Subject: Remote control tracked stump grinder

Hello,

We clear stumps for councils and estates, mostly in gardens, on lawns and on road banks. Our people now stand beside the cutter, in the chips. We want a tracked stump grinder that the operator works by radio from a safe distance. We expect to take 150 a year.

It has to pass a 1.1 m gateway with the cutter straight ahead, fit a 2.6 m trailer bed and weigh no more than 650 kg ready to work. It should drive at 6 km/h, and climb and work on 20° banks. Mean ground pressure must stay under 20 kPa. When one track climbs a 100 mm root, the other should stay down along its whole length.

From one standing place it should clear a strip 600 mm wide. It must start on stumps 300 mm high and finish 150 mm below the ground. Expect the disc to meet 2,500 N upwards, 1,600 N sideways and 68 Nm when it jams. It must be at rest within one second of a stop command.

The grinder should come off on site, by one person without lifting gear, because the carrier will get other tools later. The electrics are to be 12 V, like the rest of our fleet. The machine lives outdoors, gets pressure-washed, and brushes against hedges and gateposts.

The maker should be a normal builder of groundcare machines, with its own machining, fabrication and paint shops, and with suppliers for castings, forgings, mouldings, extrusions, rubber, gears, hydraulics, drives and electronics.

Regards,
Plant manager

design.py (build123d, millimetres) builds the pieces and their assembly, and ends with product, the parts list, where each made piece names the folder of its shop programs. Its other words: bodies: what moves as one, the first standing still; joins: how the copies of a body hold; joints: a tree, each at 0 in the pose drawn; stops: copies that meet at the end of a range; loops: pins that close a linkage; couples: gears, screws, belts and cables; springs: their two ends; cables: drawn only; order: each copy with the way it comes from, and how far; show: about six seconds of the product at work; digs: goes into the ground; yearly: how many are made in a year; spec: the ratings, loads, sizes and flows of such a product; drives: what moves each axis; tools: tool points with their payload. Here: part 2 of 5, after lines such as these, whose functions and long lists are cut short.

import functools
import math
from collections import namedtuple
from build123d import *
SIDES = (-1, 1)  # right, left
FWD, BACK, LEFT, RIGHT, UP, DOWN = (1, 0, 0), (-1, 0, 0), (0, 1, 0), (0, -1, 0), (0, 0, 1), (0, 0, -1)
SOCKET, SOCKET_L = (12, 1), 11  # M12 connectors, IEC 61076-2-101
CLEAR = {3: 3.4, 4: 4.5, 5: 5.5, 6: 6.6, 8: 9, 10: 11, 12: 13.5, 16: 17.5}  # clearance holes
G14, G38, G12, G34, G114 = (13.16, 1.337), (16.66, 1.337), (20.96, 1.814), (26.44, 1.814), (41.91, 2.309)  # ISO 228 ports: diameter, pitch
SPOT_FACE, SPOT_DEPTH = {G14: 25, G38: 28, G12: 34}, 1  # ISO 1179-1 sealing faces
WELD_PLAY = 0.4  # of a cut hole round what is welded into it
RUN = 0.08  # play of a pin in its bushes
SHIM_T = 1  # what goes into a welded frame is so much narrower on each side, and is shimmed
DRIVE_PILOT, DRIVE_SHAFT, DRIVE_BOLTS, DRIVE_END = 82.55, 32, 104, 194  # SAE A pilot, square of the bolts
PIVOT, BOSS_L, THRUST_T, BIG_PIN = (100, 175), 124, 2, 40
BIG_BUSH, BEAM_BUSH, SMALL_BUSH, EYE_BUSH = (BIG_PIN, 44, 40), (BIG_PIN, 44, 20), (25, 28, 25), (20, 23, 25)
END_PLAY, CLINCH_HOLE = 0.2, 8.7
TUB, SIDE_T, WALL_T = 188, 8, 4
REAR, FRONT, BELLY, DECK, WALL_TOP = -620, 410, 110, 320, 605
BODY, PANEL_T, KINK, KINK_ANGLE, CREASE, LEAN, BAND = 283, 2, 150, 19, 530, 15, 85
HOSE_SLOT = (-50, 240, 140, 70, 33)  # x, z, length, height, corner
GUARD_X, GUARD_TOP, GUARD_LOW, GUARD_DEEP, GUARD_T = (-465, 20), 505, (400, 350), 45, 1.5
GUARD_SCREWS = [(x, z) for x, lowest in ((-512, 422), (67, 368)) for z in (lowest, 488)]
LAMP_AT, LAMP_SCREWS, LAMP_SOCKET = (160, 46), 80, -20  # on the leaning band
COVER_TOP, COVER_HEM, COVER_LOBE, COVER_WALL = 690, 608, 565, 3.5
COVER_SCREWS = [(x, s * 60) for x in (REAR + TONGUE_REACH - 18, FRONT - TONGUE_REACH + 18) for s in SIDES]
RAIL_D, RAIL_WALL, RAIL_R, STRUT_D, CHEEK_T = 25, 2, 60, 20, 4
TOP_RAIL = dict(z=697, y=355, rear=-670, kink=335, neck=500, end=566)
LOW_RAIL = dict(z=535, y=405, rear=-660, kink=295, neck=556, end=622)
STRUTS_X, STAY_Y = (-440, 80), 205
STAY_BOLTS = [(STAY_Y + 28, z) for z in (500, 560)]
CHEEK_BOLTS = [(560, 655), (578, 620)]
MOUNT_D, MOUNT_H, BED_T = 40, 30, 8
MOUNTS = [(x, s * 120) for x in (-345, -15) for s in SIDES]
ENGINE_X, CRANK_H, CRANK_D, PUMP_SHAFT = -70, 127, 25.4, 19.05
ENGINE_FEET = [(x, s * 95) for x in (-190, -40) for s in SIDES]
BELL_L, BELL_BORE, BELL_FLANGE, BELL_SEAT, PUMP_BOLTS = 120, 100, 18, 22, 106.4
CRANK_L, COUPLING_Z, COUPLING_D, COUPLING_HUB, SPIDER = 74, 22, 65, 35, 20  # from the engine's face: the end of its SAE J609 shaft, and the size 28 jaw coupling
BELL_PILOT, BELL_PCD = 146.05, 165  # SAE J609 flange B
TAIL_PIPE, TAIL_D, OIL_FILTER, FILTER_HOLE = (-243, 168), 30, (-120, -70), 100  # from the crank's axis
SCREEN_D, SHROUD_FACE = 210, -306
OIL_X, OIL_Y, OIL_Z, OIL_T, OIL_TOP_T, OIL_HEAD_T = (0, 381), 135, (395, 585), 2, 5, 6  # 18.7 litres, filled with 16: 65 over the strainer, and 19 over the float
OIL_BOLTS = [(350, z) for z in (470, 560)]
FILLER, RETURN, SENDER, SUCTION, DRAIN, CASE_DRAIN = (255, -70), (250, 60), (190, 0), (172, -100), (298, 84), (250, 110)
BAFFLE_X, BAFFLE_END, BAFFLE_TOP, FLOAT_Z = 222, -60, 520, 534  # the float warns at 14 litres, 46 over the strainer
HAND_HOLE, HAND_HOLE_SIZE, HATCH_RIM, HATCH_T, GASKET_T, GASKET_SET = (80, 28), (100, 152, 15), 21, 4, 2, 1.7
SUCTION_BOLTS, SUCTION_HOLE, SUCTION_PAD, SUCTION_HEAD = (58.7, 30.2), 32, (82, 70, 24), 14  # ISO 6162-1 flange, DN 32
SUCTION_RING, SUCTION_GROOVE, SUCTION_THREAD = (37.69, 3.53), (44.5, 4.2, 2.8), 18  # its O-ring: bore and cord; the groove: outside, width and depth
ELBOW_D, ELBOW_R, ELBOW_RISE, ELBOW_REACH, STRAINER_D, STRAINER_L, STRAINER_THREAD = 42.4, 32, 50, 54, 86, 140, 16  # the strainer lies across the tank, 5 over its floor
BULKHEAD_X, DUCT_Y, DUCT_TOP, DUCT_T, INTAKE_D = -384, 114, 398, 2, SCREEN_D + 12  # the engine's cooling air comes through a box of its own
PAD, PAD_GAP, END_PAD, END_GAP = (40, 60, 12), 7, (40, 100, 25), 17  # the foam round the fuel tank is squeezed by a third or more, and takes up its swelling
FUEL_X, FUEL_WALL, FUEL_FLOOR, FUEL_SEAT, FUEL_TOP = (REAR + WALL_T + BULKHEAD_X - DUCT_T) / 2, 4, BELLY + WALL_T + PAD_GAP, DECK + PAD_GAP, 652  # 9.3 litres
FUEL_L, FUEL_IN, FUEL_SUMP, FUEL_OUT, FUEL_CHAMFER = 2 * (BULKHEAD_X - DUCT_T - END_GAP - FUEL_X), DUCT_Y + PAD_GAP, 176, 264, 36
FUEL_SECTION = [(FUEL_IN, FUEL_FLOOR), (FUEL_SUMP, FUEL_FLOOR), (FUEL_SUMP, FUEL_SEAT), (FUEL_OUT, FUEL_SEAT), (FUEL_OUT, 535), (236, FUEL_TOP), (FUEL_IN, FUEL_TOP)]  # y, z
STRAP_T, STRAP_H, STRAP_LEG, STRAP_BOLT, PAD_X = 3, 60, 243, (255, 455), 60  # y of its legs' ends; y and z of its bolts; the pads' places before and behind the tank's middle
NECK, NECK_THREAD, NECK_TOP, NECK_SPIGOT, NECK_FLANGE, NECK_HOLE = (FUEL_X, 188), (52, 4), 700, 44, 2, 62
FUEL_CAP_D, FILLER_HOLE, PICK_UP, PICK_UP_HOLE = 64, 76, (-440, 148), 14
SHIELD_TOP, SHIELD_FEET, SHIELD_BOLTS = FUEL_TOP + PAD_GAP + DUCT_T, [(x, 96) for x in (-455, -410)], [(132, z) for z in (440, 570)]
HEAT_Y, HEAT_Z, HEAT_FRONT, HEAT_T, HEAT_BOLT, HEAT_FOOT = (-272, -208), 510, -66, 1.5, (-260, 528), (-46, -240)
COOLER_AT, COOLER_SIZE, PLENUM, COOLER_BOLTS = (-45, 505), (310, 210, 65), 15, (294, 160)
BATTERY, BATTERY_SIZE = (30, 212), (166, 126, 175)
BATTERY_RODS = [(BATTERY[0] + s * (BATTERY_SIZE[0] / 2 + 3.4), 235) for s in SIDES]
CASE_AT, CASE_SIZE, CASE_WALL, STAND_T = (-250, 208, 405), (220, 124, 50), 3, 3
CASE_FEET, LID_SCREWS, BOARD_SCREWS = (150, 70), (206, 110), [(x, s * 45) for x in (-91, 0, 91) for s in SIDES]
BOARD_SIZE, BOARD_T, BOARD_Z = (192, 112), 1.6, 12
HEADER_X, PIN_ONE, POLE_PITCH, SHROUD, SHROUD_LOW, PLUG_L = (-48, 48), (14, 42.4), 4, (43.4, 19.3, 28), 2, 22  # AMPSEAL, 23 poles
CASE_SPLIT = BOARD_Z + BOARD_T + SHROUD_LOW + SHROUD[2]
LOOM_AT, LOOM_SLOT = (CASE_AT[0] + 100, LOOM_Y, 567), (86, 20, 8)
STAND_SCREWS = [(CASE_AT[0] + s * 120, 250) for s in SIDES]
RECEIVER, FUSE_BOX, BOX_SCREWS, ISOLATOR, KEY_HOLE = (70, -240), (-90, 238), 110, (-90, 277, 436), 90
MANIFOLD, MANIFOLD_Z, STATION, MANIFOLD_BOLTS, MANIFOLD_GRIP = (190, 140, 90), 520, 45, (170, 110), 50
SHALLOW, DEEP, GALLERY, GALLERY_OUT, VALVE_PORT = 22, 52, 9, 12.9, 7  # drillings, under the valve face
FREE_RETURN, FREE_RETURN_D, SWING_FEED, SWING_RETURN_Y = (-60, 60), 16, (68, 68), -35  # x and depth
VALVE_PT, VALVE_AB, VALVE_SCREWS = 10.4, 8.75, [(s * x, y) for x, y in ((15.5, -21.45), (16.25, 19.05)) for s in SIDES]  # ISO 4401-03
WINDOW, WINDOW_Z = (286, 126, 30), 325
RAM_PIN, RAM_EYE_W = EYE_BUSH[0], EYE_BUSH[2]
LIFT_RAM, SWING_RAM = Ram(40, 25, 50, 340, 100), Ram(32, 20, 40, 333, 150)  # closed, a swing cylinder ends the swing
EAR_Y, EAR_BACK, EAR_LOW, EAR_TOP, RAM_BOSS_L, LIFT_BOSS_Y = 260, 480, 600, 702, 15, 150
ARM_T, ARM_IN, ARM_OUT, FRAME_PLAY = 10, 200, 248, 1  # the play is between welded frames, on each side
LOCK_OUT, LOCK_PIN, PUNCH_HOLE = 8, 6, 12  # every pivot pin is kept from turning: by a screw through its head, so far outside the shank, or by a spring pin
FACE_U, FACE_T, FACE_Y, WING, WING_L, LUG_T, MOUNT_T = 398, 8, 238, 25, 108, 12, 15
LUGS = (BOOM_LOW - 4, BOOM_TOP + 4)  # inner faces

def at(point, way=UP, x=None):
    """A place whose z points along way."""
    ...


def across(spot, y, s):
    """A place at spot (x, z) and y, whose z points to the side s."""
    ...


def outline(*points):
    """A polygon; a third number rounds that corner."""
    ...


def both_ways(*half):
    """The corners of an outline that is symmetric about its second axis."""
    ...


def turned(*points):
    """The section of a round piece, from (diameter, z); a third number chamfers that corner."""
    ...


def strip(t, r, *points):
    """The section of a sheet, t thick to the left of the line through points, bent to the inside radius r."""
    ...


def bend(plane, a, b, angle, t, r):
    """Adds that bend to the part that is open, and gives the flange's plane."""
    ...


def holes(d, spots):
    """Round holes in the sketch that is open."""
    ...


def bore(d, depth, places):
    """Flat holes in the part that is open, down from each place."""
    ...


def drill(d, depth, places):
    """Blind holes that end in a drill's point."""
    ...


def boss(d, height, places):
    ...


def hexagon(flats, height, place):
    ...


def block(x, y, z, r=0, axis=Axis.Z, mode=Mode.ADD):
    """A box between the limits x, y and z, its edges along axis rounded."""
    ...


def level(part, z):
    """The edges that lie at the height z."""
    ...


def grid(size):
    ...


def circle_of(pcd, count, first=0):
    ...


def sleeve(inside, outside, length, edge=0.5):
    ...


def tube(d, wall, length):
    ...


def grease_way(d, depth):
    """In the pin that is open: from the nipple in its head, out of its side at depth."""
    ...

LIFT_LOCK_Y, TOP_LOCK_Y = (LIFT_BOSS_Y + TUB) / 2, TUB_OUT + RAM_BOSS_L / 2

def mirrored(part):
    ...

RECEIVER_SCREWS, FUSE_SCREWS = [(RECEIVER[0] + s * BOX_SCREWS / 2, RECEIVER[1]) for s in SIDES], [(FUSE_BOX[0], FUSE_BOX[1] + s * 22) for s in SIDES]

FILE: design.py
def side_guard(key=None):
    """A slotted pod, through which the warm air leaves; at key, a hand reaches in."""
    y, (rear, front), (tail_low, nose_low), ramp = BODY + PANEL_T, GUARD_X, GUARD_LOW, 55
    face, t, r = Plane.XZ.offset(y + GUARD_DEEP - GUARD_T), GUARD_T, 2
    slope = (GUARD_DEEP - t - (2 * r + t) * (1 - math.cos(math.radians(ramp)))) / math.sin(math.radians(ramp))
    deep, long = GUARD_DEEP - t - r - 1, math.dist((front, nose_low), (rear, tail_low)) - 6
    with BuildPart() as guard:
        with BuildSketch(face):
            add(outline((rear, tail_low), (front, nose_low), (front, GUARD_TOP), (rear, GUARD_TOP)))
            for k in range(15):
                x = rear + 50 + 27 * k
                floor = tail_low + (nose_low - tail_low) * (x - rear) / (front - rear)
                if not key or abs(x - key[0]) > 70:
                    with Locations((x, (floor + GUARD_TOP) / 2 - 1)):
                        SlotOverall(round((GUARD_TOP - floor - 32) * 1.2), 12, rotation=-55, mode=Mode.SUBTRACT)
            if key:
                holes(KEY_HOLE, [key])
        extrude(amount=t)
        extrude(bend(face, (rear + 3, GUARD_TOP), (front - 3, GUARD_TOP), -90, t, r) * outline((0, 0), (front - rear - 6, 0), (front - rear + 22, deep), (-28, deep)), t)
        along = (Vector(rear, tail_low) - Vector(front, nose_low)).normalized()
        extrude(bend(face, Vector(front, nose_low) + along * 3, Vector(rear, tail_low) - along * 3, -90, t, r) * outline((0, 0), (long, 0), (long, deep), (0, deep)), t)
        for a, b in (((rear, tail_low + 5), (rear, GUARD_TOP - 3)), ((front, GUARD_TOP - 3), (front, nose_low + 3))):
            end, wide = bend(face, a, b, -ramp, t, r), math.dist(a, b)
            extrude(end * outline((0, 0), (wide, 0), (wide, slope), (0, slope)), t)
            extrude(bend(end, (0, slope), (wide, slope), ramp, t, r) * outline((0, 0), (wide, 0), (wide, 28, 6), (0, 28, 6)), t)
        bore(CLEAR[6], t, [across(spot, -y - t, -1) for spot in GUARD_SCREWS])
    return guard.part


def make_right_guard():
    return side_guard()


def make_left_guard():
    return mirrored(side_guard(ISOLATOR[::2]))


COVER_ROWS = [(COVER_LOBE, 0, 0), (640, 5, 12), (648, 13, -9), (672, 16, 16), (COVER_TOP, 42, 20)]  # height, set in, radius of the crease (hollow if negative)
COVER_HUMP = (-330, 220, 130, 16)  # x, length, width, height
COVER_HEM_LINE = [(REAR - 20, 600), (-540, 600), (-400, COVER_LOBE + 1), (-350, COVER_LOBE + 1), (-220, COVER_HEM), (FRONT + 20, COVER_HEM)]


def cover_body(wall):
    """The cover's shape down to its lowest edge, wall inside its outer face."""
    def plan(z, inset, corner):
        shift = inset * math.tan(math.radians(KINK_ANGLE / 2))
        half = [(REAR - 13 + inset, BODY - 1 - inset, corner - inset), (KINK + 2 - shift, BODY - 1 - inset, 120 - inset)]
        front = FRONT + 11 - inset
        half.append((front, half[1][1] - (front - half[1][0]) * math.tan(math.radians(KINK_ANGLE)), corner - inset))
        return Pos(0, 0, z) * outline(*half, *[(x, -y, r) for x, y, r in half[::-1]])
    line = [Vector(inset, z) for z, inset, _ in COVER_ROWS] + [Vector(100, COVER_TOP)]
    ways = [(b - a).normalized() for a, b in zip(line, line[1:])]
    rows = [p + (a + b).cross(Vector(0, 0, 1)) * wall / (1 + a.dot(b)) for p, a, b in zip(line, [ways[0], *ways], ways)]
    x, long, wide, high = COVER_HUMP
    with BuildPart() as shape:
        loft([plan(p.Y if k else COVER_LOBE, p.X, 36 + 0.6 * line[k].X) for k, p in enumerate(rows)], ruled=True)
        for row, (_, _, radius) in zip(rows[1:], COVER_ROWS[1:]):
            fillet(level(shape, row.Y), abs(radius - wall))
        with BuildSketch(Pos(x, 0, COVER_TOP - wall)):
            RectangleRounded(long - wall, wide - wall, 40 - wall / 2)
        extrude(amount=high, taper=35)  # room over the air cleaner
        fillet(level(shape, COVER_TOP - wall + high), 12 - wall)
        fillet(shape.faces().filter_by(Plane.XY).sort_by(Axis.Z)[-2].inner_wires()[0].edges(), 9 + wall)
    return shape.part


def make_top_cover():
    with BuildPart() as cover:
        add(cover_body(0))
        add(cover_body(COVER_WALL), mode=Mode.SUBTRACT)
        extrude(Plane.XZ * outline(*COVER_HEM_LINE, (FRONT + 20, 500), (REAR - 20, 500)), 300, both=True, mode=Mode.SUBTRACT)
        bore(CLEAR[6], 2 * COVER_WALL, [Pos(x, y, COVER_TOP + 1) for x, y in COVER_SCREWS])
        bore(FILLER_HOLE, 2 * COVER_WALL, [Pos(*NECK, COVER_TOP + 1)])  # it lifts off over the fuel cap
    return cover.part


RAIL_END_Y = EAR_Y + CHEEK_T + RAIL_D / 2


def rail_corners(rail):
    half = [(rail["end"], RAIL_END_Y), (rail["neck"], RAIL_END_Y), (rail["kink"], rail["y"]), (rail["rear"], rail["y"])]
    return [*half, *[(x, -y) for x, y in half[::-1]]]


def guard_rail(rail):
    corners = rail_corners(rail)
    with BuildPart() as bent:
        with BuildLine() as path:
            FilletPolyline(*corners, radius=RAIL_R)
        with BuildSketch(Plane((*corners[0], 0), z_dir=BACK)):
            Circle(RAIL_D / 2)
            Circle(RAIL_D / 2 - RAIL_WALL, mode=Mode.SUBTRACT)
        sweep(path=path.wire())
    return bent.part


def make_top_rail():
    return guard_rail(TOP_RAIL)


def make_lower_rail():
    return guard_rail(LOW_RAIL)


STRUT_WAY, STRUT_MIDDLE = [TOP_RAIL[k] - LOW_RAIL[k] for k in "yz"], [(TOP_RAIL[k] + LOW_RAIL[k]) / 2 for k in "yz"]
STRUT_L = math.hypot(*STRUT_WAY)  # between the rails' centres
COPE_D, COPE_LIP = RAIL_D + 0.2, 9


def make_rail_strut():
    with BuildPart() as strut:
        add(tube(STRUT_D, 2, STRUT_L - 2 * COPE_LIP))
        bore(COPE_D, 2 * STRUT_D, [at((STRUT_D, 0, s * STRUT_L / 2), FWD) for s in SIDES])
    return strut.part


def make_rail_cheek():
    top, low = TOP_RAIL["z"], LOW_RAIL["z"]
    with BuildPart() as cheek:
        with BuildSketch(Plane.XZ):
            add(outline((518, top + 12, 5), (574, top + 12, 10), (640, 596, 15), (630, low - 14, 8), (572, low - 14, 5), (572, low + 14, 5), (608, low + 14, 8), (614, 590, 15),
                        (568, 604, 8), (540, 660, 10), (540, top - 14, 8), (518, top - 14, 5)))
            holes(CLEAR[8], CHEEK_BOLTS)
        extrude(amount=CHEEK_T / 2, both=True)
    return cheek.part


def make_left_rail_stay():
    top, low = (TOP_RAIL["rear"], TOP_RAIL["z"]), (LOW_RAIL["rear"], LOW_RAIL["z"])
    with BuildPart() as stay:
        extrude(Pos(0, 0, 480) * strip(CHEEK_T, 5, (REAR - 90, STAY_Y), (REAR, STAY_Y), (REAR, STAY_Y + 46)), 230)
        with BuildSketch(Plane.XZ):
            add(outline((REAR + 1, 482), (REAR - 30, 482, 8), (low[0] - 2, low[1] - 22), (low[0] - 2, low[1] + 22), (top[0] - 2, top[1] - 22), (top[0] - 2, top[1]), (REAR - 20, top[1]), (REAR - 20, 580, 6), (REAR + 1, 580)))
            holes(RAIL_D + 0.2, [top, low])
        extrude(amount=-300, mode=Mode.INTERSECT)
        bore(CLEAR[8], CHEEK_T, [at((REAR, y, z), FWD) for y, z in STAY_BOLTS])
    return stay.part


def make_right_rail_stay():
    return mirrored(make_left_rail_stay())


def make_right_lamp():
    with BuildPart() as lamp:
        extrude(outline((-58, -13, 4), (50, -13, 8), (54, 13, 6), (-40, 13, 10)), 14, taper=8)
        boss(SOCKET[0], SOCKET_L, [at((LAMP_SOCKET, 0, 0), DOWN)])
        bore(4, 9, [at((s * LAMP_SCREWS / 2, 0, 0), DOWN) for s in SIDES])
    return lamp.part


def make_left_lamp():
    return mirrored(make_right_lamp())


# ---------------------------------------------------------------- power unit, tanks and electrics

def make_engine_plate():
    with BuildPart() as plate:
        with BuildSketch():
            add(outline((-372, -148, 25), (12, -148, 25), (12, 148, 25), (-372, 148, 25)))
            with Locations((ENGINE_X - 115, 0)):
                RectangleRounded(220, 120, 25, mode=Mode.SUBTRACT)
            holes(CLEAR[8], MOUNTS)
            holes(CLEAR[10], [(ENGINE_X + x, y) for x, y in ENGINE_FEET])
        extrude(amount=BED_T)
    return plate.part


def make_engine_mount():
    with BuildPart() as mount:
        revolve(turned((0, 0), (MOUNT_D, 0), (MOUNT_D, 3), (MOUNT_D - 4, 6), (MOUNT_D - 4, MOUNT_H - 6), (MOUNT_D, MOUNT_H - 3), (MOUNT_D, MOUNT_H), (0, MOUNT_H)), Axis.Z)
        bore(8, 9, [Pos(0, 0, MOUNT_H), at((0, 0, 0), DOWN)])
    return mount.part


STARTER, ENGINE_PLUG, FUEL_INLET = (-70, 150, -80), (-150, 70, 205), (-185, 0, 231)


@functools.cache
def make_engine():
    """A 90 degree V-twin; the origin is on the crank's axis, in the face that takes the bell housing."""
    with BuildPart() as engine:
        block((-230, 0), (-122, 122), (-CRANK_H + 14, 105), 45, Axis.X)
        block((-215, -15), (-115, 115), (-CRANK_H, -CRANK_H + 30), 12)
        for s, x in zip(SIDES, (-105, -125)):
            with Locations(Location((x, 0, 0), (-45 * s, 0, 0))):
                with Locations((0, 0, 150)):
                    Box(92, 92, 100)
                with Locations(*[(0, 0, 122 + 12 * k) for k in range(7)]):
                    Box(128, 116, 4)  # cooling fins
                with Locations((0, 0, 216)):
                    Box(104, 84, 34)  # valve cover
        extrude(Plane.YZ.offset(-230) * outline(*both_ways((95, -126, 40), (165, 20, 40), (190, 150, 30), (110, 225, 30))), SHROUD_FACE + 230, taper=4)  # fan shroud
        boss(SCREEN_D, 16, [at((SHROUD_FACE + 4, 0, 0), BACK)])  # its screen
        block((-185, -75), (-70, 70), (100, 240), 20)  # intake and injection
        block((-235, -30), (-125, 125), (238, 305), 30)  # air cleaner
        boss(64, 150, [at((STARTER[0] - 10, *STARTER[1:]), BACK)])
        block((-232, -190), (100, 150), (-105, -55), 8, Axis.X)
        boss(12, 12, [at(STARTER, BACK)])  # starter terminal
        boss(76, 58, [at((OIL_FILTER[0], -120, OIL_FILTER[1]), RIGHT)])  # oil filter
        boss(22, 14, [at((ENGINE_PLUG[0], ENGINE_PLUG[1] - 1, ENGINE_PLUG[2]), LEFT)])
        boss(BELL_PILOT - 0.05, 5, [at((0, 0, 0), FWD)])
        bore(35.1, 65, [at((5, 0, 0), FWD)])
        bore(10, 22, [at((0, y, z), FWD) for y, z in circle_of(BELL_PCD, 4, 45)] + [at((x, y, -CRANK_H), DOWN) for x, y in ENGINE_FEET])
    return engine.part


def make_silencer():
    y, z, end = TAIL_PIPE[0] - 12, TAIL_PIPE[1], REAR - 8 - ENGINE_X
    with BuildPart() as silencer:
        revolve(Plane.XY.offset(z) * outline((-320, y), (-320, y + 42, 12), (-10, y + 42, 12), (-10, y)), Axis((0, y, z), FWD))
        boss(32, 110, [at((-105, y + 10, z - 10), LEFT)])  # header
        boss(TAIL_D, -315 - end, [at((end, *TAIL_PIPE), FWD)])  # tail pipe, out through the rear wall
        bore(TAIL_D - 4, 200, [at((end, *TAIL_PIPE), BACK)])
        add(make_engine(), mode=Mode.SUBTRACT)
    return silencer.solids().sort_by(SortBy.VOLUME)[-1]


SET_SCREW_Z = COUPLING_Z + 15


def make_crankshaft():
    with BuildPart() as crank:
        revolve(turned((0, -59.9), (35, -59.9), (35, 10), (CRANK_D, 10), (CRANK_D, CRANK_L, 1), (0, CRANK_L)), Axis.Z)
        block((8, CRANK_D / 2 + 2.8), (-3.175, 3.175), (COUPLING_Z + 2, COUPLING_Z + COUPLING_HUB - 1))  # its 1/4 inch key
    return crank.part


def make_coupling():
    d, near, far = COUPLING_D, COUPLING_Z + COUPLING_HUB, COUPLING_Z + COUPLING_HUB + SPIDER
    with BuildPart() as coupling:
        revolve(turned((0, COUPLING_Z), (d, COUPLING_Z, 1), (d, near), (d - 2, near), (d - 2, far), (d, far), (d, far + COUPLING_HUB, 1), (0, far + COUPLING_HUB)), Axis.Z)
        bore(30, SPIDER, [Pos(0, 0, far)])  # the crank's end stands in the spider
        for shaft, key, z in ((CRANK_D, 6.35, near), (PUMP_SHAFT, 4.76, far + COUPLING_HUB)):
            bore(shaft, COUPLING_HUB, [Pos(0, 0, z)])
            block((0, shaft / 2 + 0.44 * key + 0.006), (-key / 2, key / 2), (z - COUPLING_HUB, z), mode=Mode.SUBTRACT)
        bore(8, 18, [at((d / 2, 0, SET_SCREW_Z), FWD)])
    return coupling.part


def make_bell_housing():
    with BuildPart() as bell:
        revolve(turned((BELL_BORE, 6), (BELL_PILOT + 0.05, 6), (BELL_PILOT + 0.05, 0, 0.5), (190, 0, 1), (190, BELL_FLANGE, 1), (132, BELL_FLANGE), (132, BELL_L, 1), (DRIVE_PILOT + 0.05, BELL_L, 0.5),
                       (DRIVE_PILOT + 0.05, BELL_L - BELL_SEAT), (BELL_BORE, BELL_L - BELL_SEAT - 24)), Axis.Z)  # SAE A pump flange
        bore(CLEAR[10], BELL_FLANGE, [Pos(x, y, BELL_FLANGE) for x, y in circle_of(BELL_PCD, 4, 45)])
        drill(10, 26, [Pos(x, y, BELL_L) for x, y in circle_of(PUMP_BOLTS, 2)])
    return bell.part


PUMP_LINES, PUMP_LINE_Y, PUMP_LINE_Z = (99, 77, 55), 66, -19  # to each track motor: forward, back and brake
PUMP_OUT, PUMP_IN, PUMP_DRAIN, PUMP_PLUG = [(235, -60, 25), (287, 56, 24), (309, 84, 0)], (280, -100, -66), (57, 43, 22), (75, 0, 85)  # the outlets: cutter, lift, swing


def make_pump():
    """Two piston pumps and three gear pumps on one shaft, along x from the flange."""
    with BuildPart() as pump:
        boss(DRIVE_PILOT, 6, [at((0, 0, 0), BACK)])
        with BuildSketch(Plane.YZ):
            SlotOverall(132, 36)
            Circle(48)
            holes(CLEAR[10], circle_of(PUMP_BOLTS, 2))
        extrude(amount=13)
        boss(80, 40, [at((10, 0, 0), FWD)])
        block((45, 200), (-44, 44), (-58, 58), 14, Axis.X)
        for x in (75, 150):
            block((x - 25, x + 25), (-40, 40), (58, 80), 6)  # swash control
            boss(36, 20, [at((x, s * 40, 66), (0, s, 0)) for s in SIDES])  # its solenoids
        block((PUMP_PLUG[0], 150), (-12, 12), (70, PUMP_PLUG[2] + 7), 4)
        block((200, 275), (-42, 42), (-50, 50), 22, Axis.X)  # cutter pump
        block((275, 322), (-35, 35), (-42, 42), 18, Axis.X)  # lift and swing pumps
        boss(19, 2 * PUMP_LINE_Y, [at((x, -PUMP_LINE_Y, PUMP_LINE_Z), LEFT) for x in PUMP_LINES])
        for x, y, z in PUMP_OUT:
            boss(20, abs(y) + 11, [at((x, 0, z), (0, math.copysign(1, y), 0))])
            boss(18, 26, [at((x - 4, y, z), FWD)])
        boss(50, 110, [at((PUMP_IN[0], -18, -30), (0, PUMP_IN[1] + 18, PUMP_IN[2] + 30))])  # their common inlet
        boss(46, 24, [at(PUMP_IN, BACK)])
        boss(17, 20, [at(PUMP_DRAIN, LEFT)])
        bore(25.1, 56, [at((-6, 0, 0), BACK)])
    return pump.part


def make_pump_shaft():
    with BuildPart() as shaft:
        revolve(turned((0, -41), (PUMP_SHAFT, -41, 1), (PUMP_SHAFT, -8), (25, -8), (25, 49.9), (0, 49.9)), Axis.Z)
        block((5, PUMP_SHAFT / 2 + 2.1), (-2.38, 2.38), (-38, -13))  # its 3/16 inch key
    return shaft.part


def make_tank_head():
    x, y, (low, high) = OIL_X[1] + OIL_HEAD_T, TUB - SHIM_T, OIL_Z
    with BuildPart() as head:
        extrude(Pos(0, 0, low - 8) * strip(OIL_HEAD_T, 8, (x - 55, -y), (x, -y), (x, y), (x - 55, y)), high - low + 16)
        bore(CLEAR[8], OIL_HEAD_T, [across(spot, s * y, s) for spot in OIL_BOLTS for s in SIDES])
    return head.part


def make_tank_shell():
    (rear, front), (low, high) = OIL_X, OIL_Z
    with BuildPart() as shell:
        extrude(Plane.XZ * strip(OIL_T, 3, (rear, high - OIL_TOP_T), (rear, low), (front, low)), OIL_Y, both=True)
        bore(34 + WELD_PLAY, OIL_T, [at((*port, low), DOWN) for port in (DRAIN, CASE_DRAIN)])
        bore(ELBOW_D + 4, OIL_T, [at((*SUCTION, low), DOWN)])  # one seam joins floor, pad and elbow
    return shell.part


HATCH_HOLES = [(a * (HAND_HOLE_SIZE[0] + HATCH_RIM) / 2, b * (HAND_HOLE_SIZE[1] + HATCH_RIM) / 2) for a in (-1, 0, 1) for b in (-1, 0, 1) if a or b]
HATCH_BOLTS = [(HAND_HOLE[0] + x, HAND_HOLE[1] + y) for x, y in HATCH_HOLES]


def make_tank_top():
    """The welded tank is cleaned and flushed, and its strainer changed, through its hand hole."""
    with BuildPart() as top:
        with BuildSketch(Plane.XY.offset(OIL_Z[1])):
            add(outline((OIL_X[0] - 3, -OIL_Y), (OIL_X[1], -OIL_Y), (OIL_X[1], OIL_Y), (OIL_X[0] - 3, OIL_Y)))
            holes(34 + WELD_PLAY, [FILLER, RETURN, SENDER])
            with Locations(HAND_HOLE):
                RectangleRounded(*HAND_HOLE_SIZE, mode=Mode.SUBTRACT)
            holes(6, HATCH_BOLTS)
        extrude(amount=-OIL_TOP_T)
    return top.part


def hatch_plate(t, opening=False):
    long, wide, _ = HAND_HOLE_SIZE
    with BuildPart() as plate:
        with BuildSketch():
            RectangleRounded(long + 2 * HATCH_RIM, wide + 2 * HATCH_RIM, HATCH_RIM / 2)
            if opening:
                RectangleRounded(*HAND_HOLE_SIZE, mode=Mode.SUBTRACT)
            holes(CLEAR[6], HATCH_HOLES)
        extrude(amount=t)
    return plate.part


def make_tank_hatch():
    return hatch_plate(HATCH_T)


def make_hatch_gasket():
    return hatch_plate(GASKET_T, opening=True)


def suction_blank(t):
    with BuildPart() as blank:
        with BuildSketch():
            RectangleRounded(*SUCTION_PAD[:2], 10)
            holes(SUCTION_HOLE, [(0, 0)])
        extrude(amount=t)
    return blank.part


def make_suction_pad():
    """Its face is milled after welding, for the flange's O-ring; the threads are blind."""
    with BuildPart() as pad:
        add(suction_blank(SUCTION_PAD[2]))
        drill(10, SUCTION_THREAD, [Pos(x, y, SUCTION_PAD[2]) for x, y in grid(SUCTION_BOLTS)])
    return pad.part


ELBOW_END = at((0, ELBOW_REACH, ELBOW_RISE), LEFT)


def make_suction_elbow():
    """It stands on the pad, inside the tank, and carries the strainer."""
    nose = STRAINER_THREAD + 2
    with BuildPart() as elbow:
        with BuildLine() as path:
            FilletPolyline((0, 0, 0), (0, 0, ELBOW_RISE), (0, ELBOW_REACH - nose, ELBOW_RISE), radius=ELBOW_R)
        with BuildSketch():
            Circle(ELBOW_D / 2)
            holes(SUCTION_HOLE, [(0, 0)])
        sweep(path=path.wire())
        add(ELBOW_END * Pos(0, 0, -nose) * ring(SUCTION_HOLE, G114[0], nose))
    return elbow.part


def make_tank_side():
    (rear, front), (low, high) = OIL_X, OIL_Z
    with BuildPart() as side:
        extrude(Plane.XZ * outline((front, low - 4), (front, high + 4), (rear - 4, high + 4, 8), (rear - 4, low - 4, 8)), OIL_T / 2, both=True)
    return side.part


def make_tank_baffle():
    """The returning oil, filtered or from the pumps' cases, has to go round it to the strainer."""
    floor = OIL_Z[0] + OIL_T
    with BuildPart() as baffle:
        extrude(Plane.YZ.offset(BAFFLE_X) * outline((BAFFLE_END, floor), (OIL_Y, floor), (OIL_Y, BAFFLE_TOP), (BAFFLE_END, BAFFLE_TOP, 15)), OIL_T / 2, both=True)
    return baffle.part


TANK_BOSS_H, RETURN_INLETS = 12, [(24, BACK), (58, LEFT)]


def make_tank_boss():
    with BuildPart() as port:
        revolve(turned((G34[0], -OIL_T), (34, -OIL_T, 0.5), (34, 0), (44, 0), (44, TANK_BOSS_H, 1), (G34[0], TANK_BOSS_H)), Axis.Z)  # G 3/4
    return port.part


def tank_fitting(*profile):
    """What screws into a G 3/4 boss of the tank."""
    with BuildPart() as fitting:
        revolve(turned((0, -13), (G34[0], -13, 1), (G34[0], 0), *profile), Axis.Z)
    return fitting.part


def make_filler_cap():
    with BuildPart() as cap:
        add(tank_fitting((36, 0), (36, 15), (70, 18), (70, 48, 5), (0, 48)))
        boss(5, 100, [at((0, 0, -10), DOWN)])  # dipstick
    return cap.part


SENDER_PLUG = at((0, 0, 20), BACK)


def make_level_switch():
    """It hangs in the tank's middle, where a slope changes the level least."""
    deep = OIL_Z[1] + TANK_BOSS_H - FLOAT_Z
    with BuildPart() as switch:
        add(tank_fitting((36, 0), (36, 8), (26, 8), (26, 30, 2), (0, 30)))
        boss(8, deep + 10, [at((0, 0, -10), DOWN)])
        boss(22, 22, [at((0, 0, 11 - deep), DOWN)])  # float
        boss(12, 24, [SENDER_PLUG])
    return switch.part


def make_return_filter():
    with BuildPart() as filter_:
        add(tank_fitting((40, 0), (40, 8), (76, 8), (76, 84, 8), (0, 84)))
        boss(24, 46, [at((0, 0, z), way) for z, way in RETURN_INLETS])
        with Locations((0, 0, -87)):
            add(tube(22, 1, 150))  # the oil comes out under the level
    return filter_.part


SUCTION_STEM = SUCTION_HEAD + 8


def make_suction_flange():
    outside, wide, deep = SUCTION_GROOVE
    with BuildPart() as head:
        block((-39.5, 39.5), (-34, 34), (0, SUCTION_HEAD), 10)
        boss(44, SUCTION_STEM, [Location()])
        bore(SUCTION_HOLE, SUCTION_STEM, [Pos(0, 0, SUCTION_STEM)])
        add(ring(outside - 2 * wide, outside, deep), mode=Mode.SUBTRACT)
        bore(10.5, SUCTION_HEAD, [Pos(x, y, SUCTION_HEAD) for x, y in grid(SUCTION_BOLTS)])
    return head.part


def make_suction_ring():
    inside, cord = SUCTION_RING
    with BuildPart() as seal:
        Torus((inside + cord) / 2, cord / 2)
    return seal.part


def make_suction_strainer():
    """The elbow's end is z = 0."""
    d, end = STRAINER_D, STRAINER_L - STRAINER_THREAD
    with BuildPart() as strainer:
        revolve(turned((G114[0], -STRAINER_THREAD), (56, -STRAINER_THREAD, 1), (56, -2), (d, -2, 1), (d, end, 1), (0, end), (0, end - 2), (d - 4, end - 2), (d - 4, 2), (G114[0], 2)), Axis.Z)
    return strainer.part


def make_drain_plug():
    return tank_fitting((34, 0), (34, 8, 1), (0, 8))


def fuel_tank_body(wall):
    """The tank's shape, wall inside its outer face. It stands on the belly plate and on the left deck; the mould parts across x."""
    section = outline(*[(y, z, 10 if (y, z) == (FUEL_SUMP, FUEL_SEAT) else 16) for y, z in FUEL_SECTION])
    heel = Plane((FUEL_X - FUEL_L / 2 + FUEL_CHAMFER, 0, FUEL_FLOOR), LEFT, (1, 0, 1))  # it follows the belly's slope
    with BuildPart() as tank:
        with BuildSketch(Plane.YZ.offset(FUEL_X)):
            add(section)
            if wall:
                offset(amount=-wall)
        extrude(amount=FUEL_L / 2 - wall, both=True, taper=1)
        split(bisect_by=heel.offset(wall))
        fillet({edge for face in tank.faces() if abs(face.normal_at().X) > 0.5 for edge in face.edges()}, 12 - wall)
    return tank.part


def make_fuel_tank():
    with BuildPart() as tank:
        add(fuel_tank_body(0))
        add(fuel_tank_body(FUEL_WALL), mode=Mode.SUBTRACT)
        bore(NECK_SPIGOT, 2 * FUEL_WALL, [Pos(*NECK, FUEL_TOP)])
        bore(PICK_UP_HOLE, 2 * FUEL_WALL, [Pos(*PICK_UP, FUEL_TOP)])
    return tank.part


def make_filler_neck():
    """It is spun into the tank's top until its flange has welded."""
    way, top = NECK_SPIGOT - 4, NECK_TOP - FUEL_TOP
    with BuildPart() as neck:
        revolve(turned((way, -FUEL_WALL), (NECK_SPIGOT, -FUEL_WALL), (NECK_SPIGOT, 0), (NECK_HOLE + 8, 0), (NECK_HOLE + 8, NECK_FLANGE), (NECK_THREAD[0], NECK_FLANGE), (NECK_THREAD[0], top), (way, top)), Axis.Z)
    return neck.part


def foam_pad(long, wide, t):
    with BuildPart() as pad:
        block((-long / 2, long / 2), (-wide / 2, wide / 2), (0, t), 4)
    return pad.part


def make_tank_pad():
    return foam_pad(*PAD)


def make_tank_end_pad():
    return foam_pad(*END_PAD)


def make_tank_strap():
    """Bolted to the rear wall and to the shield, it presses the tank on to its inboard pads."""
    rear, front, y = REAR + WALL_T, BULKHEAD_X - DUCT_T, FUEL_OUT + PAD_GAP + STRAP_T
    with BuildPart() as strap:
        extrude(Pos(0, 0, STRAP_BOLT[1]) * strip(STRAP_T, 3, (front, STRAP_LEG), (front, y), (rear, y), (rear, STRAP_LEG)), STRAP_H / 2, both=True)
        bore(CLINCH_HOLE, STRAP_T, [at((rear, *STRAP_BOLT), BACK), at((front, *STRAP_BOLT), FWD)])
    return strap.part

def make_tank_shield():
    """It walls the fuel tank off from the engine bay, and holds it down by two pads."""
    t, r, plane = DUCT_T, 3, Plane((0, DUCT_Y - DUCT_T, 0), BACK, LEFT)
    front, rear, low, high, foot, y = t + r - BULKHEAD_X, -REAR - WALL_T - t - r, DUCT_TOP + t + r, SHIELD_TOP - t - r, 85, DUCT_Y + r
    with BuildPart() as shield:
        extrude(plane * outline((front, low), (front + foot, low), (front + foot, DUCT_TOP + 1), (rear, DUCT_TOP + 1), (rear, high), (front, high)), t)
        long, tall, down = rear - front - 4, high - low - 4, DECK - low
        extrude(bend(plane, (front + 2, high), (rear - 2, high), 90, t, r) * outline((0, 0), (long, 0), (long, 118, 10), (0, 118, 10)), t)
        extrude(bend(plane, (front, low + 2), (front, high - 2), 90, t, r) * outline((0, 0), (tall, 0), (tall, 248 - y, 8), (120, BODY - 4 - y), (down, BODY - 4 - y, 5), (down, TUB + 2 - y), (0, TUB + 2 - y)), t)
        extrude(bend(plane, (rear, 590), (rear, 420), 90, t, r) * outline((0, 0), (170, 0), (170, 28, 6), (0, 28, 6)), t)
        extrude(bend(plane, (front + foot - 4, low), (front + 2, low), -90, t, r) * outline((0, 0), (foot - 6, 0), (foot - 6, 24, 6), (0, 24, 6)), t)
        bore(NECK_HOLE, t, [Pos(*NECK, SHIELD_TOP)])
        bore(34, t, [Pos(*PICK_UP, SHIELD_TOP)])
        bore(CLEAR[6], t, [Pos(*spot, DUCT_TOP + t) for spot in SHIELD_FEET])
        bore(CLEAR[6], t, [at((BULKHEAD_X, *STRAP_BOLT), FWD)])
        bore(CLINCH_HOLE, t, [at((REAR + WALL_T, *spot), BACK) for spot in SHIELD_BOLTS])
    return shield.part


def make_heat_shield():
    """It lies over silencer and tail pipe with an air gap, and turns their heat out through the guard."""
    t, r, plane, (outer, inner) = HEAT_T, 2, Plane.XY.offset(HEAT_Z), HEAT_Y
    rear, wide = REAR + WALL_T + t + r, inner - outer - 3
    long, leg = HEAT_FRONT - rear - 3, HEAT_Z - DECK - 2 * r - t
    with BuildPart() as shield:
        extrude(plane * outline((rear, outer), (HEAT_FRONT, outer), (HEAT_FRONT, inner), (rear, inner)), t)
        extrude(bend(plane, (rear, inner), (HEAT_FRONT - 3, inner), -90, t, r) * outline((0, 0), (long, 0), (long, 44, 6), (250, 44, 10), (205, 108, 10), (0, 108, 6)), t)
        extrude(bend(plane, (rear, outer), (rear, outer + 24), 90, t, r) * outline((0, 0), (24, 0), (24, 26, 6), (0, 26, 6)), t)
        front = bend(plane, (HEAT_FRONT, inner - 3), (HEAT_FRONT, outer), -90, t, r)
        extrude(front * outline((0, 0), (wide, 0), (wide, leg), (0, leg)), t)
        extrude(bend(front, (0, leg), (wide, leg), 90, t, r) * outline((0, 0), (wide, 0), (wide, 26, 6), (0, 26, 6)), t)
        bore(CLEAR[6], t, [at((REAR + WALL_T, *HEAT_BOLT), BACK), Pos(*HEAT_FOOT, DECK + t)])
    return shield.part


def make_filler_grommet():
    """It sits in the shield; its thin lip sheds spilt petrol, and puts no load on the neck."""
    neck, low = NECK_THREAD[0] - 0.6, -DUCT_T - 2
    with BuildPart() as grommet:
        revolve(turned((NECK_HOLE - 3, low), (NECK_HOLE + 8, low), (NECK_HOLE + 8, -DUCT_T), (NECK_HOLE + 0.4, -DUCT_T), (NECK_HOLE + 0.4, 0), (NECK_HOLE + 4, 0), (NECK_HOLE - 1, 4), (neck, 8), (neck, 6.5), (NECK_HOLE - 3, 3)), Axis.Z)
    return grommet.part


CAP_THREAD = 18


def make_fuel_cap():
    """The neck's mouth is z = 0."""
    with BuildPart() as cap:
        revolve(turned((0, 0), (NECK_THREAD[0], 0), (NECK_THREAD[0], -CAP_THREAD), (FUEL_CAP_D, -CAP_THREAD), (FUEL_CAP_D, 10, 2), (0, 10)), Axis.Z)
        bore(10, 18, [Pos(x, y, 10) for x, y in circle_of(FUEL_CAP_D + 6, 10)])  # finger grips
    return cap.part


PICKUP_SPOUT = at((0, 0, 20), FWD)


def make_fuel_pickup():
    end = FUEL_FLOOR + 10 - FUEL_TOP
    with BuildPart() as pickup:
        revolve(turned((0, end), (8, end), (8, -10), (13, -10), (16, -4), (14.6, -4), (14.6, 0), (24, 0), (24, 4), (12, 4), (12, 26, 2), (0, 26)), Axis.Z)
        boss(8, 16, [PICKUP_SPOUT])
    return pickup.part


CORE_FRONT = PLENUM + COOLER_SIZE[2]
COOLER_PORTS, FAN_X = [(CORE_FRONT, s * 132, 82) for s in SIDES], CORE_FRONT + 30


def make_cooler():
    """Along x from the rear wall; its frame leaves a plenum before the core."""
    (wide, high, _), x = COOLER_SIZE, CORE_FRONT
    with BuildPart() as cooler:
        block((0, x), (-wide / 2, wide / 2), (-high / 2, high / 2), 6, Axis.X)
        block((0, PLENUM), (16 - wide / 2, wide / 2 - 16), (3 - high / 2, high / 2 - 3), mode=Mode.SUBTRACT)
        with Locations(Plane.YZ.offset(PLENUM)), GridLocations(1, 12, 1, 16):
            Box(wide - 40, 6, 20, mode=Mode.SUBTRACT)
        revolve(Plane.XY * outline((x, 100), (x, 104), (x + 55, 103), (x + 55, 100)), Axis.X)  # fan ring
        block((x + 49, x + 55), (-101, 101), (-8, 8))
        block((x + 49, x + 55), (-8, 8), (-101, 101))
        for r in range(44, 98, 9):  # guard
            revolve(outline((x + 52, r), (x + 55, r), (x + 55, r + 2), (x + 52, r + 2)), Axis.X)
        boss(76, 34, [at((FAN_X + 12, 0, 0), FWD)])  # fan motor
        bore(10.1, 20, [at((FAN_X + 12, 0, 0), BACK)])
        boss(28, 28, [at(port, FWD) for port in COOLER_PORTS])
        bore(6, 14, [at((0, y, z), BACK) for y, z in grid(COOLER_BOLTS)])
    return cooler.part


def make_fan():
    with BuildPart() as fan:
        revolve(turned((0, -14), (70, -14, 4), (70, 11), (10, 11), (10, 31.9), (0, 31.9)), Axis.Z)
        with PolarLocations(63, 7):
            Box(64, 42, 2, rotation=(28, 0, 0))
    return fan.part


BATTERY_POLES = [(s * 60, -35) for s in SIDES]  # plus, minus


def make_battery():
    long, wide, high = BATTERY_SIZE
    with BuildPart() as battery:
        block((-long / 2, long / 2), (-wide / 2, wide / 2), (0, high), 6)
        fillet(level(battery, high), 3)
        boss(18, 12, [Pos(x, y, high) for x, y in BATTERY_POLES])
    return battery.part


def make_battery_bar():
    """A cross on top of the battery; two of its arms are folded down over the sides."""
    (_, rod_y), half, arm = BATTERY_RODS[0], BATTERY_SIZE[1] / 2 - 2.5, 20
    with BuildPart() as bar:
        with BuildSketch():
            with Locations((0, rod_y - BATTERY[1])):
                SlotOverall(BATTERY_SIZE[0] + 32, 24)
            Rectangle(2 * arm, 2 * half)
            holes(CLEAR[6], [(x - BATTERY[0], y - BATTERY[1]) for x, y in BATTERY_RODS])
        extrude(amount=STAND_T)
        for s in SIDES:
            extrude(bend(Plane.XY, (-s * arm, s * half), (s * arm, s * half), -90, STAND_T, 3) * outline((0, 0), (2 * arm, 0), (2 * arm, 20, 6), (0, 20, 6)), STAND_T)
    return bar.part


def make_controller_stand():
    """Its post carries the loom in a lined slot."""
    (x, y, z), (loom_x, _, loom_z) = CASE_AT, LOOM_AT
    plane, edge, low, top = Plane((0, y, 0), FWD, RIGHT), loom_x - x - 5.5, loom_z - 54, loom_z + 54
    with BuildPart() as stand:
        extrude(Plane.YZ * strip(STAND_T, 4, (y - STAND_T, z + 50), (y - STAND_T, DECK), (268, DECK)), 130, both=True)
        extrude(plane * outline((edge - 26, z + 50), (edge - 4, z + 50), (edge - 4, low), (edge, low), (edge, top), (edge - 26, top, 8)), STAND_T)
        extrude(bend(plane, (edge, top), (edge, low), -90, STAND_T, 4) * outline((0, 0), (top - low, 0), (top - low, 44, 6), (0, 44, 12)), STAND_T)
        with BuildSketch(Plane((loom_x - x, *LOOM_AT[1:]), UP, FWD)):
            RectangleRounded(*LOOM_SLOT)
        extrude(amount=STAND_T, both=True, mode=Mode.SUBTRACT)
        bore(CLEAR[5], STAND_T, [across((a, z + b), y, 1) for a, b in grid(CASE_FEET)])
        bore(CLEAR[6], STAND_T, [Pos(a - x, b, DECK + STAND_T) for a, b in STAND_SCREWS])
    return stand.part


def make_isolator_bracket():
    """It shares the fuse box's screws."""
    x, y, z = ISOLATOR
    with BuildPart() as bracket:
        extrude(Plane.YZ.offset(x) * strip(STAND_T, 3, (CASE_AT[1] - STAND_T, DECK), (y, DECK), (y, z + 24)), 24, both=True)
        bore(22.3, STAND_T, [across((x, z), y, 1)])
        bore(CLEAR[6], STAND_T, [Pos(*spot, DECK + STAND_T) for spot in FUSE_SCREWS])
    return bracket.part


HEADERS = [Pos(x, CASE_SIZE[1] / 2 - CASE_WALL, BOARD_Z + BOARD_T) for x in HEADER_X]  # front, rear
PLUG_SEAT = at((0, SHROUD[1], SHROUD_LOW + SHROUD[2] / 2), LEFT)


def make_controller_case():
    (long, wide, _), w = CASE_SIZE, CASE_WALL
    with BuildPart() as case:
        block((-long / 2, long / 2), (-wide / 2, wide / 2), (0, CASE_SPLIT), 7)
        block((w - long / 2, long / 2 - w), (w - wide / 2, wide / 2 - w), (w, CASE_SPLIT), 4, mode=Mode.SUBTRACT)
        boss(11, CASE_SPLIT, [Pos(x, y) for x, y in grid(LID_SCREWS)])
        boss(7, BOARD_Z, [Pos(x, y) for x, y in BOARD_SCREWS])
        boss(11, 9, [Pos(x, y) for x, y in grid(CASE_FEET)])
        for x in HEADER_X:  # the headers drop in with the board
            block((x - SHROUD[0] / 2 - 0.2, x + SHROUD[0] / 2 + 0.2), (wide / 2 - w, wide / 2), (CASE_SPLIT - SHROUD[2] - 0.2, CASE_SPLIT), mode=Mode.SUBTRACT)
        bore(4, 12, [Pos(x, y, CASE_SPLIT) for x, y in grid(LID_SCREWS)])
        bore(3, 8, [Pos(x, y, BOARD_Z) for x, y in BOARD_SCREWS])
        bore(5, 8, [at((x, y, 0), DOWN) for x, y in grid(CASE_FEET)])
    return case.part


def make_controller_lid():
    (long, wide, high), w = CASE_SIZE, CASE_WALL
    with BuildPart() as lid:
        block((-long / 2, long / 2), (-wide / 2, wide / 2), (CASE_SPLIT, high), 7)
        block((w - long / 2, long / 2 - w), (w - wide / 2, wide / 2 - w), (CASE_SPLIT, high - w), 4, mode=Mode.SUBTRACT)
        boss(11, high - CASE_SPLIT, [Pos(x, y, CASE_SPLIT) for x, y in grid(LID_SCREWS)])
        bore(CLEAR[4], high, [Pos(x, y, high) for x, y in grid(LID_SCREWS)])
    return lid.part


def pole_at(x, index):
    """A pole of the header whose middle is at x: its x and y, and its row."""
    row, column = divmod(index + (index > 14), 8)
    return x + PIN_ONE[0] - POLE_PITCH * (column + row % 2 / 2), PIN_ONE[1] + POLE_PITCH * row, row


def make_controller_board():
    with BuildPart() as board:
        with BuildSketch():
            Rectangle(*BOARD_SIZE)
            holes(3.2, BOARD_SCREWS)
            holes(1.75, [pole_at(x, index)[:2] for x in HEADER_X for index in range(23)])
            holes(2.85, [(x + s * 20.5, PIN_ONE[1] + 4.5) for x in HEADER_X for s in SIDES])
        extrude(amount=BOARD_T)
    return board.part


def make_board_header():
    wide, long, high = SHROUD
    with BuildPart() as header:
        block((-30.4, 30.4), (-9.3, 0), (0, high + 2 * SHROUD_LOW), 1.5, Axis.Y)
        block((-17, 17), (-18, 0), (0, 22))
        block((-wide / 2, wide / 2), (0, long), (SHROUD_LOW, SHROUD_LOW + high), 1.5, Axis.Y)
        with BuildSketch(Plane(PLUG_SEAT)):
            RectangleRounded(wide - 4, high - 4, 3)
        extrude(amount=2 - long, mode=Mode.SUBTRACT)
    return header.part


PLUG_GRIP = 0.05


def make_loom_plug():
    wide, long, high = SHROUD
    with BuildPart() as plug:
        block((-wide / 2 - 2, wide / 2 + 2), (-high / 2, high / 2), (0, PLUG_L), 4)
        with BuildSketch():
            RectangleRounded(wide - 4 + PLUG_GRIP, high - 4 + PLUG_GRIP, 3)
        extrude(amount=3 - long)
    return plug.part


PLUG_THREAD, PLUG_TAIL = 7, at((0, 0, 8), FWD)


def make_cable_plug():
    """An angled M12 plug; the socket's end is z = 0. Only its ring nut turns"""
    with BuildPart() as plug:
        revolve(turned((0, 0), (SOCKET[0], 0), (SOCKET[0], -PLUG_THREAD), (15, -PLUG_THREAD), (15, 15, 2), (0, 15)), Axis.Z)
        boss(10, 24, [PLUG_TAIL])
    return plug.part


def make_receiver():
    with BuildPart() as box:
        block((-64, 64), (-20, 20), (0, 4), 8)
        block((-44, 44), (-30, 30), (0, 70), 6)
        boss(8, 270, [Pos(25, 0, 70)])  # aerial, up under the plastic cover
        boss(16, 14, [Pos(-20, 0, 70)])  # plug
        bore(CLEAR[6], 4, [Pos(s * BOX_SCREWS / 2, 0, 4) for s in SIDES])
    return box.part


FUSE_POSTS = [Pos(-19, 0, 50), at((-17, -14, 32), RIGHT), at((17, -14, 32), RIGHT)]  # to the controller, from the isolator, minus


def make_fuse_box():
    with BuildPart() as box:
        block((-12, 12), (-31, 31), (0, 4), 6)
        block((-27, 27), (-14, 14), (0, 50), 4)
        boss(12, 10, FUSE_POSTS)
        bore(CLEAR[6], 4, [Pos(0, s * 22, 4) for s in SIDES])
    return box.part


def make_switch_body():
    """The body of a switch for a 22 mm hole, the panel's front at z = 0."""
    with BuildPart() as body:
        revolve(turned((0, -47), (21, -47), (21, -13), (22, -13), (22, 0), (29.5, 0), (29.5, 11, 1), (18.2, 11), (18.2, 2), (0, 2)), Axis.Z)
    return body.part


def make_switch_nut():
    return sleeve(22, 29, 6, 0.3)


def make_stop_head():
    with BuildPart() as head:
        revolve(Plane.XZ * outline((0, 7), (9, 7), (9, 20), (20, 20, 1.5), (20, 39, 9), (0, 39)), Axis.Z)
    return head.part


def make_isolator_key():
    with BuildPart() as key:
        boss(18.1, 16, [Pos(0, 0, 2)])
        block((-20, 20), (-4, 4), (14, 30), 4, Axis.Y)
    return key.part


def edge_grommet(long, high, r, t):
    """It lines an opening in a plate t thick."""
    with BuildPart() as grommet:
        for out, inside, deep, mode in ((6, -3, t / 2 + 2.5, Mode.ADD), (7, 0, t / 2, Mode.SUBTRACT)):
            with BuildSketch():
                RectangleRounded(long + 2 * out, high + 2 * out, r + out)
                RectangleRounded(long + 2 * inside, high + 2 * inside, r + inside, mode=Mode.SUBTRACT)
            extrude(amount=deep, both=True, mode=mode)
    return grommet.part


def make_slot_grommet():
    return edge_grommet(*HOSE_SLOT[2:], SIDE_T)


def make_access_plug():
    """A closed grommet in the frame side."""
    face = SIDE_T / 2
    with BuildPart() as plug:
        revolve(turned((0, face), (FILTER_HOLE - 6, face), (FILTER_HOLE - 6, -face - 2.5), (FILTER_HOLE + 1, -face - 2.5), (FILTER_HOLE + 5, -face), (FILTER_HOLE, -face), (FILTER_HOLE, face),
                       (FILTER_HOLE + 12, face), (FILTER_HOLE + 12, face + 2.5, 1), (0, face + 2.5)), Axis.Z)
    return plug.part


def make_window_grommet():
    return edge_grommet(*WINDOW, WALL_T)


def make_loom_grommet():
    return edge_grommet(*LOOM_SLOT, STAND_T)


# ---------------------------------------------------------------- valves and cylinders

Gallery = namedtuple("Gallery", "x deep way reach port d", defaults=(0, G38, GALLERY))  # from the top (1) or the bottom (-1), to the y that it reaches
# The cutter's return runs straight through, past its valve. Lift and swing have a pump each; the swing's oil goes out and comes back by the left face
VALVE_PORTS = [((-STATION, VALVE_AB), SHALLOW), ((VALVE_PT - STATION, 0), SHALLOW), ((-VALVE_PT - STATION, 0), FREE_RETURN[1]),  # cutter: B, P, T
               ((STATION, VALVE_AB), SHALLOW), ((STATION, -VALVE_AB), DEEP), ((STATION + VALVE_PT, 0), SHALLOW), ((STATION - VALVE_PT, 0), DEEP)]  # lift: B, A, P, T
GALLERIES = {"cutter out": Gallery(-STATION, SHALLOW, 1, VALVE_AB), "cutter back": Gallery(*FREE_RETURN, 1, 0, G12, FREE_RETURN_D),
             "cutter feed": Gallery(GALLERY_OUT - STATION, SHALLOW, -1), "cutter return": Gallery(*FREE_RETURN, -1, 0, G12, FREE_RETURN_D),
             "lift B": Gallery(STATION, SHALLOW, 1, VALVE_AB), "lift A": Gallery(STATION, DEEP, 1, -VALVE_AB),
             "lift feed": Gallery(STATION + GALLERY_OUT, SHALLOW, -1), "lift return": Gallery(STATION - GALLERY_OUT, DEEP, -1), "swing feed": Gallery(*SWING_FEED, -1)}
PORT_X, PORT_Y = (size / 2 - SPOT_DEPTH for size in MANIFOLD[:2])  # the spot faces, on which the fittings seal
AUX_PORTS = [(at((PORT_X, y, -deep), FWD), PORT_X - x) for y, (x, deep) in ((0, SWING_FEED), (SWING_RETURN_Y, (STATION - GALLERY_OUT - 1, DEEP)))]
PORT_DEPTH = {G14: 16, G38: 17, G12: 20}


def mouth_of(gallery):
    return at((gallery.x, gallery.way * PORT_Y, -gallery.deep), (0, gallery.way, 0), UP)


def oil_port(size, d, reach, mouth):
    """In the part that is open: an ISO 1179-1 port with its spot face, and the drilling behind it."""
    bore(SPOT_FACE[size], SPOT_DEPTH, [mouth * Pos(0, 0, SPOT_DEPTH)])
    drill(size[0], PORT_DEPTH[size], [mouth])
    drill(d, reach, [mouth])


def make_manifold():
    """x to the left, y up; the valves' face is z = 0."""
    wide, high, thick = MANIFOLD
    with BuildPart() as manifold:
        block((-wide / 2, wide / 2), (-high / 2, high / 2), (-thick, 0))
        for place, deep in VALVE_PORTS:
            drill(VALVE_PORT, deep, [Pos(*place)])
        for gallery in GALLERIES.values():
            oil_port(gallery.port, gallery.d, PORT_Y - gallery.way * gallery.reach, mouth_of(gallery))
        for mouth, reach in AUX_PORTS:
            oil_port(G14, VALVE_PORT, reach, mouth)
        drill(5, 13, [Pos(s * STATION + x, y) for s in SIDES for x, y in VALVE_SCREWS])
        bore(CLEAR[6], thick, [Pos(*spot) for spot in grid(MANIFOLD_BOLTS)])
        bore(11, thick - MANIFOLD_GRIP, [Pos(*spot) for spot in grid(MANIFOLD_BOLTS)])
    return manifold.part


def make_solenoid_valve():
    with BuildPart() as valve:
        block((-23, 23), (-34, 34), (0, 42), 3)
        for s in SIDES:
            boss(42, 42, [at((0, s * 34, 22), (0, s, 0))])  # coil
            boss(24, 8, [at((0, s * 76, 22), (0, s, 0))])
        block((-10, 10), (-60, 60), (38, 52), 3)  # plug
        bore(CLEAR[5], 42, [Pos(x, y, 42) for x, y in VALVE_SCREWS])
    return valve.part


def fitting(thread, flats, height, elbow=0):
    """A hose's end that screws into a port: straight, or with an elbow toward x."""
    with BuildPart() as end:
        boss(thread[0], 11, [Pos(0, 0, -11)])
        hexagon(flats, 9, Location())
        boss(flats - 4, height, [Location()])
        if elbow:
            with Locations((0, 0, height)):
                Sphere(flats / 2 - 1.5)
            boss(flats - 5, elbow, [at((0, 0, height), FWD)])
    return end.part


def make_hose_end():
    return fitting(G38, 22, 28)


def make_hose_elbow():
    return fitting(G38, 22, 44, 30)


def make_case_drain_end():
    return fitting(G34, 32, 28)


def make_return_end():
    return fitting(G12, 27, 28)


def make_return_elbow():
    """It is low, so that its neighbour's spout swings over it."""
    return fitting(G12, 27, 22, 34)


def make_port_elbow():
    return fitting(G14, 18, 17, 24)


HOLDING_H, HOLDING_PORTS = 56, [(s * 14, z) for z in (42, 22) for s in SIDES]
BONDED_SEAL, BONDED_WEB, BONDED_LIP = (17.28, 23.8, 2.03), 19.63, 0.3  # G 3/8; the steel ring's bore; how far the free lip stands out
BANJO_GRIP = HOLDING_H + 2 * BONDED_SEAL[2]


def make_holding_valve():
    """It stands on the two ports of the lift valve, held by hollow bolts between bonded seals."""
    with BuildPart() as valve:
        block((-32, 32), (-28, 28), (0, HOLDING_H), 4)
        boss(17, 8, [at((32, y, z), FWD) for y, z in HOLDING_PORTS])
        hexagon(24, 14, at((0, 28, HOLDING_H / 2), LEFT))  # relief cartridge, from the piston sides to the rod sides' line
        bore(17, HOLDING_H, [Pos(s * (DEEP - SHALLOW) / 2, 0, HOLDING_H) for s in SIDES])
    return valve.part


def make_banjo_bolt():
    with BuildPart() as bolt:
        boss(G38[0], BANJO_GRIP + 11, [Pos(0, 0, -BANJO_GRIP - 11)])
        hexagon(24, 8, Location())
    return bolt.part


def make_banjo_ring():
    return ring(BONDED_WEB, *BONDED_SEAL[1:])


def make_banjo_lip():
    (inside, _, t), web = BONDED_SEAL, BONDED_WEB - 0.02
    half = [(inside, 0.3 * t), (inside + (web - inside) / 4, -BONDED_LIP), ((inside + web) / 2, -BONDED_LIP), (web, 0)]
    with BuildPart() as lip:
        revolve(turned(*half, *[(d, t - z) for d, z in half[::-1]]), Axis.Z)
    return lip.part


def ram_ports(size):
    return [Pos(x, 0, size.tube / 2 + 10.5) for x in (46, size.closed - 101)]


def ram_eye(x, way):
    with Locations(Location((x, 0, 0), (90, 0, 0))):
        Cylinder(RAM_PIN, RAM_EYE_W)
    with Locations((x + way * 12, 0, 0)):
        Box(24, RAM_EYE_W, 28)
    bore(EYE_BUSH[1], RAM_EYE_W, [across((x, 0), RAM_EYE_W / 2, 1)])
    bore(6, RAM_PIN, [Pos(x, 0, RAM_PIN)])  # for its grease nipple


def ram_barrel(size):
    """Its rear pin lies along y, the rod leaves toward x, and the ports face z. The piston meets both ends."""
    front, gland = size.closed - size.tube, 74 + size.stroke
    with BuildPart() as barrel:
        revolve(Plane(Location((0, 0, 0), (0, 90, 0))).location * turned((0, 24), (size.tube, 24, 2), (size.tube, front, 2), (size.rod + 0.1, front), (size.rod + 0.1, gland), (size.bore, gland), (size.bore, 42), (0, 42)), Axis.X)
        boss(21, 12, [port * Pos(0, 0, -12) for port in ram_ports(size)])
        bore(G14[0], 11.2, ram_ports(size))
        ram_eye(0, 1)
    return barrel.part


def ram_rod(size):
    """Its eye is the origin."""
    tail = 42 - size.closed
    with BuildPart() as piston:
        boss(size.bore - 0.1, 32, [at((tail, 0, 0), FWD)])
        boss(size.rod, -tail - 22, [at((tail, 0, 0), FWD)])
        ram_eye(0, -1)
    return piston.part


def make_lift_barrel():
    return ram_barrel(LIFT_RAM)


def make_lift_rod():
    return ram_rod(LIFT_RAM)


def make_swing_barrel():
    return ram_barrel(SWING_RAM)


def make_swing_rod():
    return ram_rod(SWING_RAM)


def make_eye_bush():
    """It lies in its eye with the grease hole under the nipple."""
    inside, outside, length = EYE_BUSH
    with BuildPart() as liner:
        add(at((0, -length / 2, 0), LEFT) * bush(inside, outside, length))
        bore(4, outside, [Pos(0, 0, outside)])
    return liner.part


CIRCLIPS = {20: (19, 1.2, 1.3), 25: (23.9, 1.2, 1.3), 40: (37.5, 1.75, 1.85)}  # DIN 471: groove, thickness, groove width
CIRCLIP_LUGS = {20: (2.6, 4, 4, 2, 3.6), 25: (3, 4.4, 4, 2, 4.2), 40: (4.4, 6, 5, 2.5, 5.6)}  # ring width; a lug's height, width and hole; gap


def headed_pin(d, grip, lock=None, grease=None):
    """The head bears on z = 0; a circlip sits under the grip. A spring pin crosses it at the depth lock, or else a screw goes through its head; grease comes out at its depth."""
    groove, _, wide = CIRCLIPS[d]
    shank, end, head = d - RUN, -grip - wide - 5, d + 9 if lock else d + 2 * LOCK_OUT + 12
    with BuildPart() as pin:
        revolve(turned((0, PIN_HEAD), (head, PIN_HEAD, 1), (head, 0), (shank, 0), (shank, -grip), (groove, -grip), (groove, -grip - wide), (shank, -grip - wide), (shank, end, 1), (0, end)), Axis.Z)
        if lock:
            bore(LOCK_PIN, d, [at((d / 2, 0, -lock), FWD)])
        else:
            bore(CLEAR[6], PIN_HEAD, [Pos(-d / 2 - LOCK_OUT, 0, PIN_HEAD)])
        if grease:
            grease_way(d, grease)
    return pin.part


GRIPS = {"pivot": ARM_OUT + 4.5 - LIFT_BOSS_Y, "top": EAR_Y - TUB + 0.5, "rod": ARM_OUT - ARM_IN + 0.5, "king": LUGS[1] - LUGS[0] + 2 * LUG_T + 0.5}
LOCKS = {"pivot": ARM_OUT + 4 - LIFT_LOCK_Y, "top": EAR_Y - TOP_LOCK_Y}
GREASE = {"pivot": (ARM_OUT - ARM_IN + 6) / 2, "king": LUG_T + THRUST_T + BIG_BUSH[2] + 4}  # between the two bushes
PIN_HEAD, PIN_NIPPLE = 6, 8


def make_lift_pin():
    return headed_pin(SMALL_BUSH[0], GRIPS["pivot"], LOCKS["pivot"], GREASE["pivot"])


def make_top_pin():
    return headed_pin(RAM_PIN, GRIPS["top"], LOCKS["top"])


def make_rod_pin():
    return headed_pin(RAM_PIN, GRIPS["rod"])


def make_king_pin():
    return headed_pin(BIG_PIN, GRIPS["king"], grease=GREASE["king"])


LINCH_AT = ARM_OUT - ARM_IN + 3.9
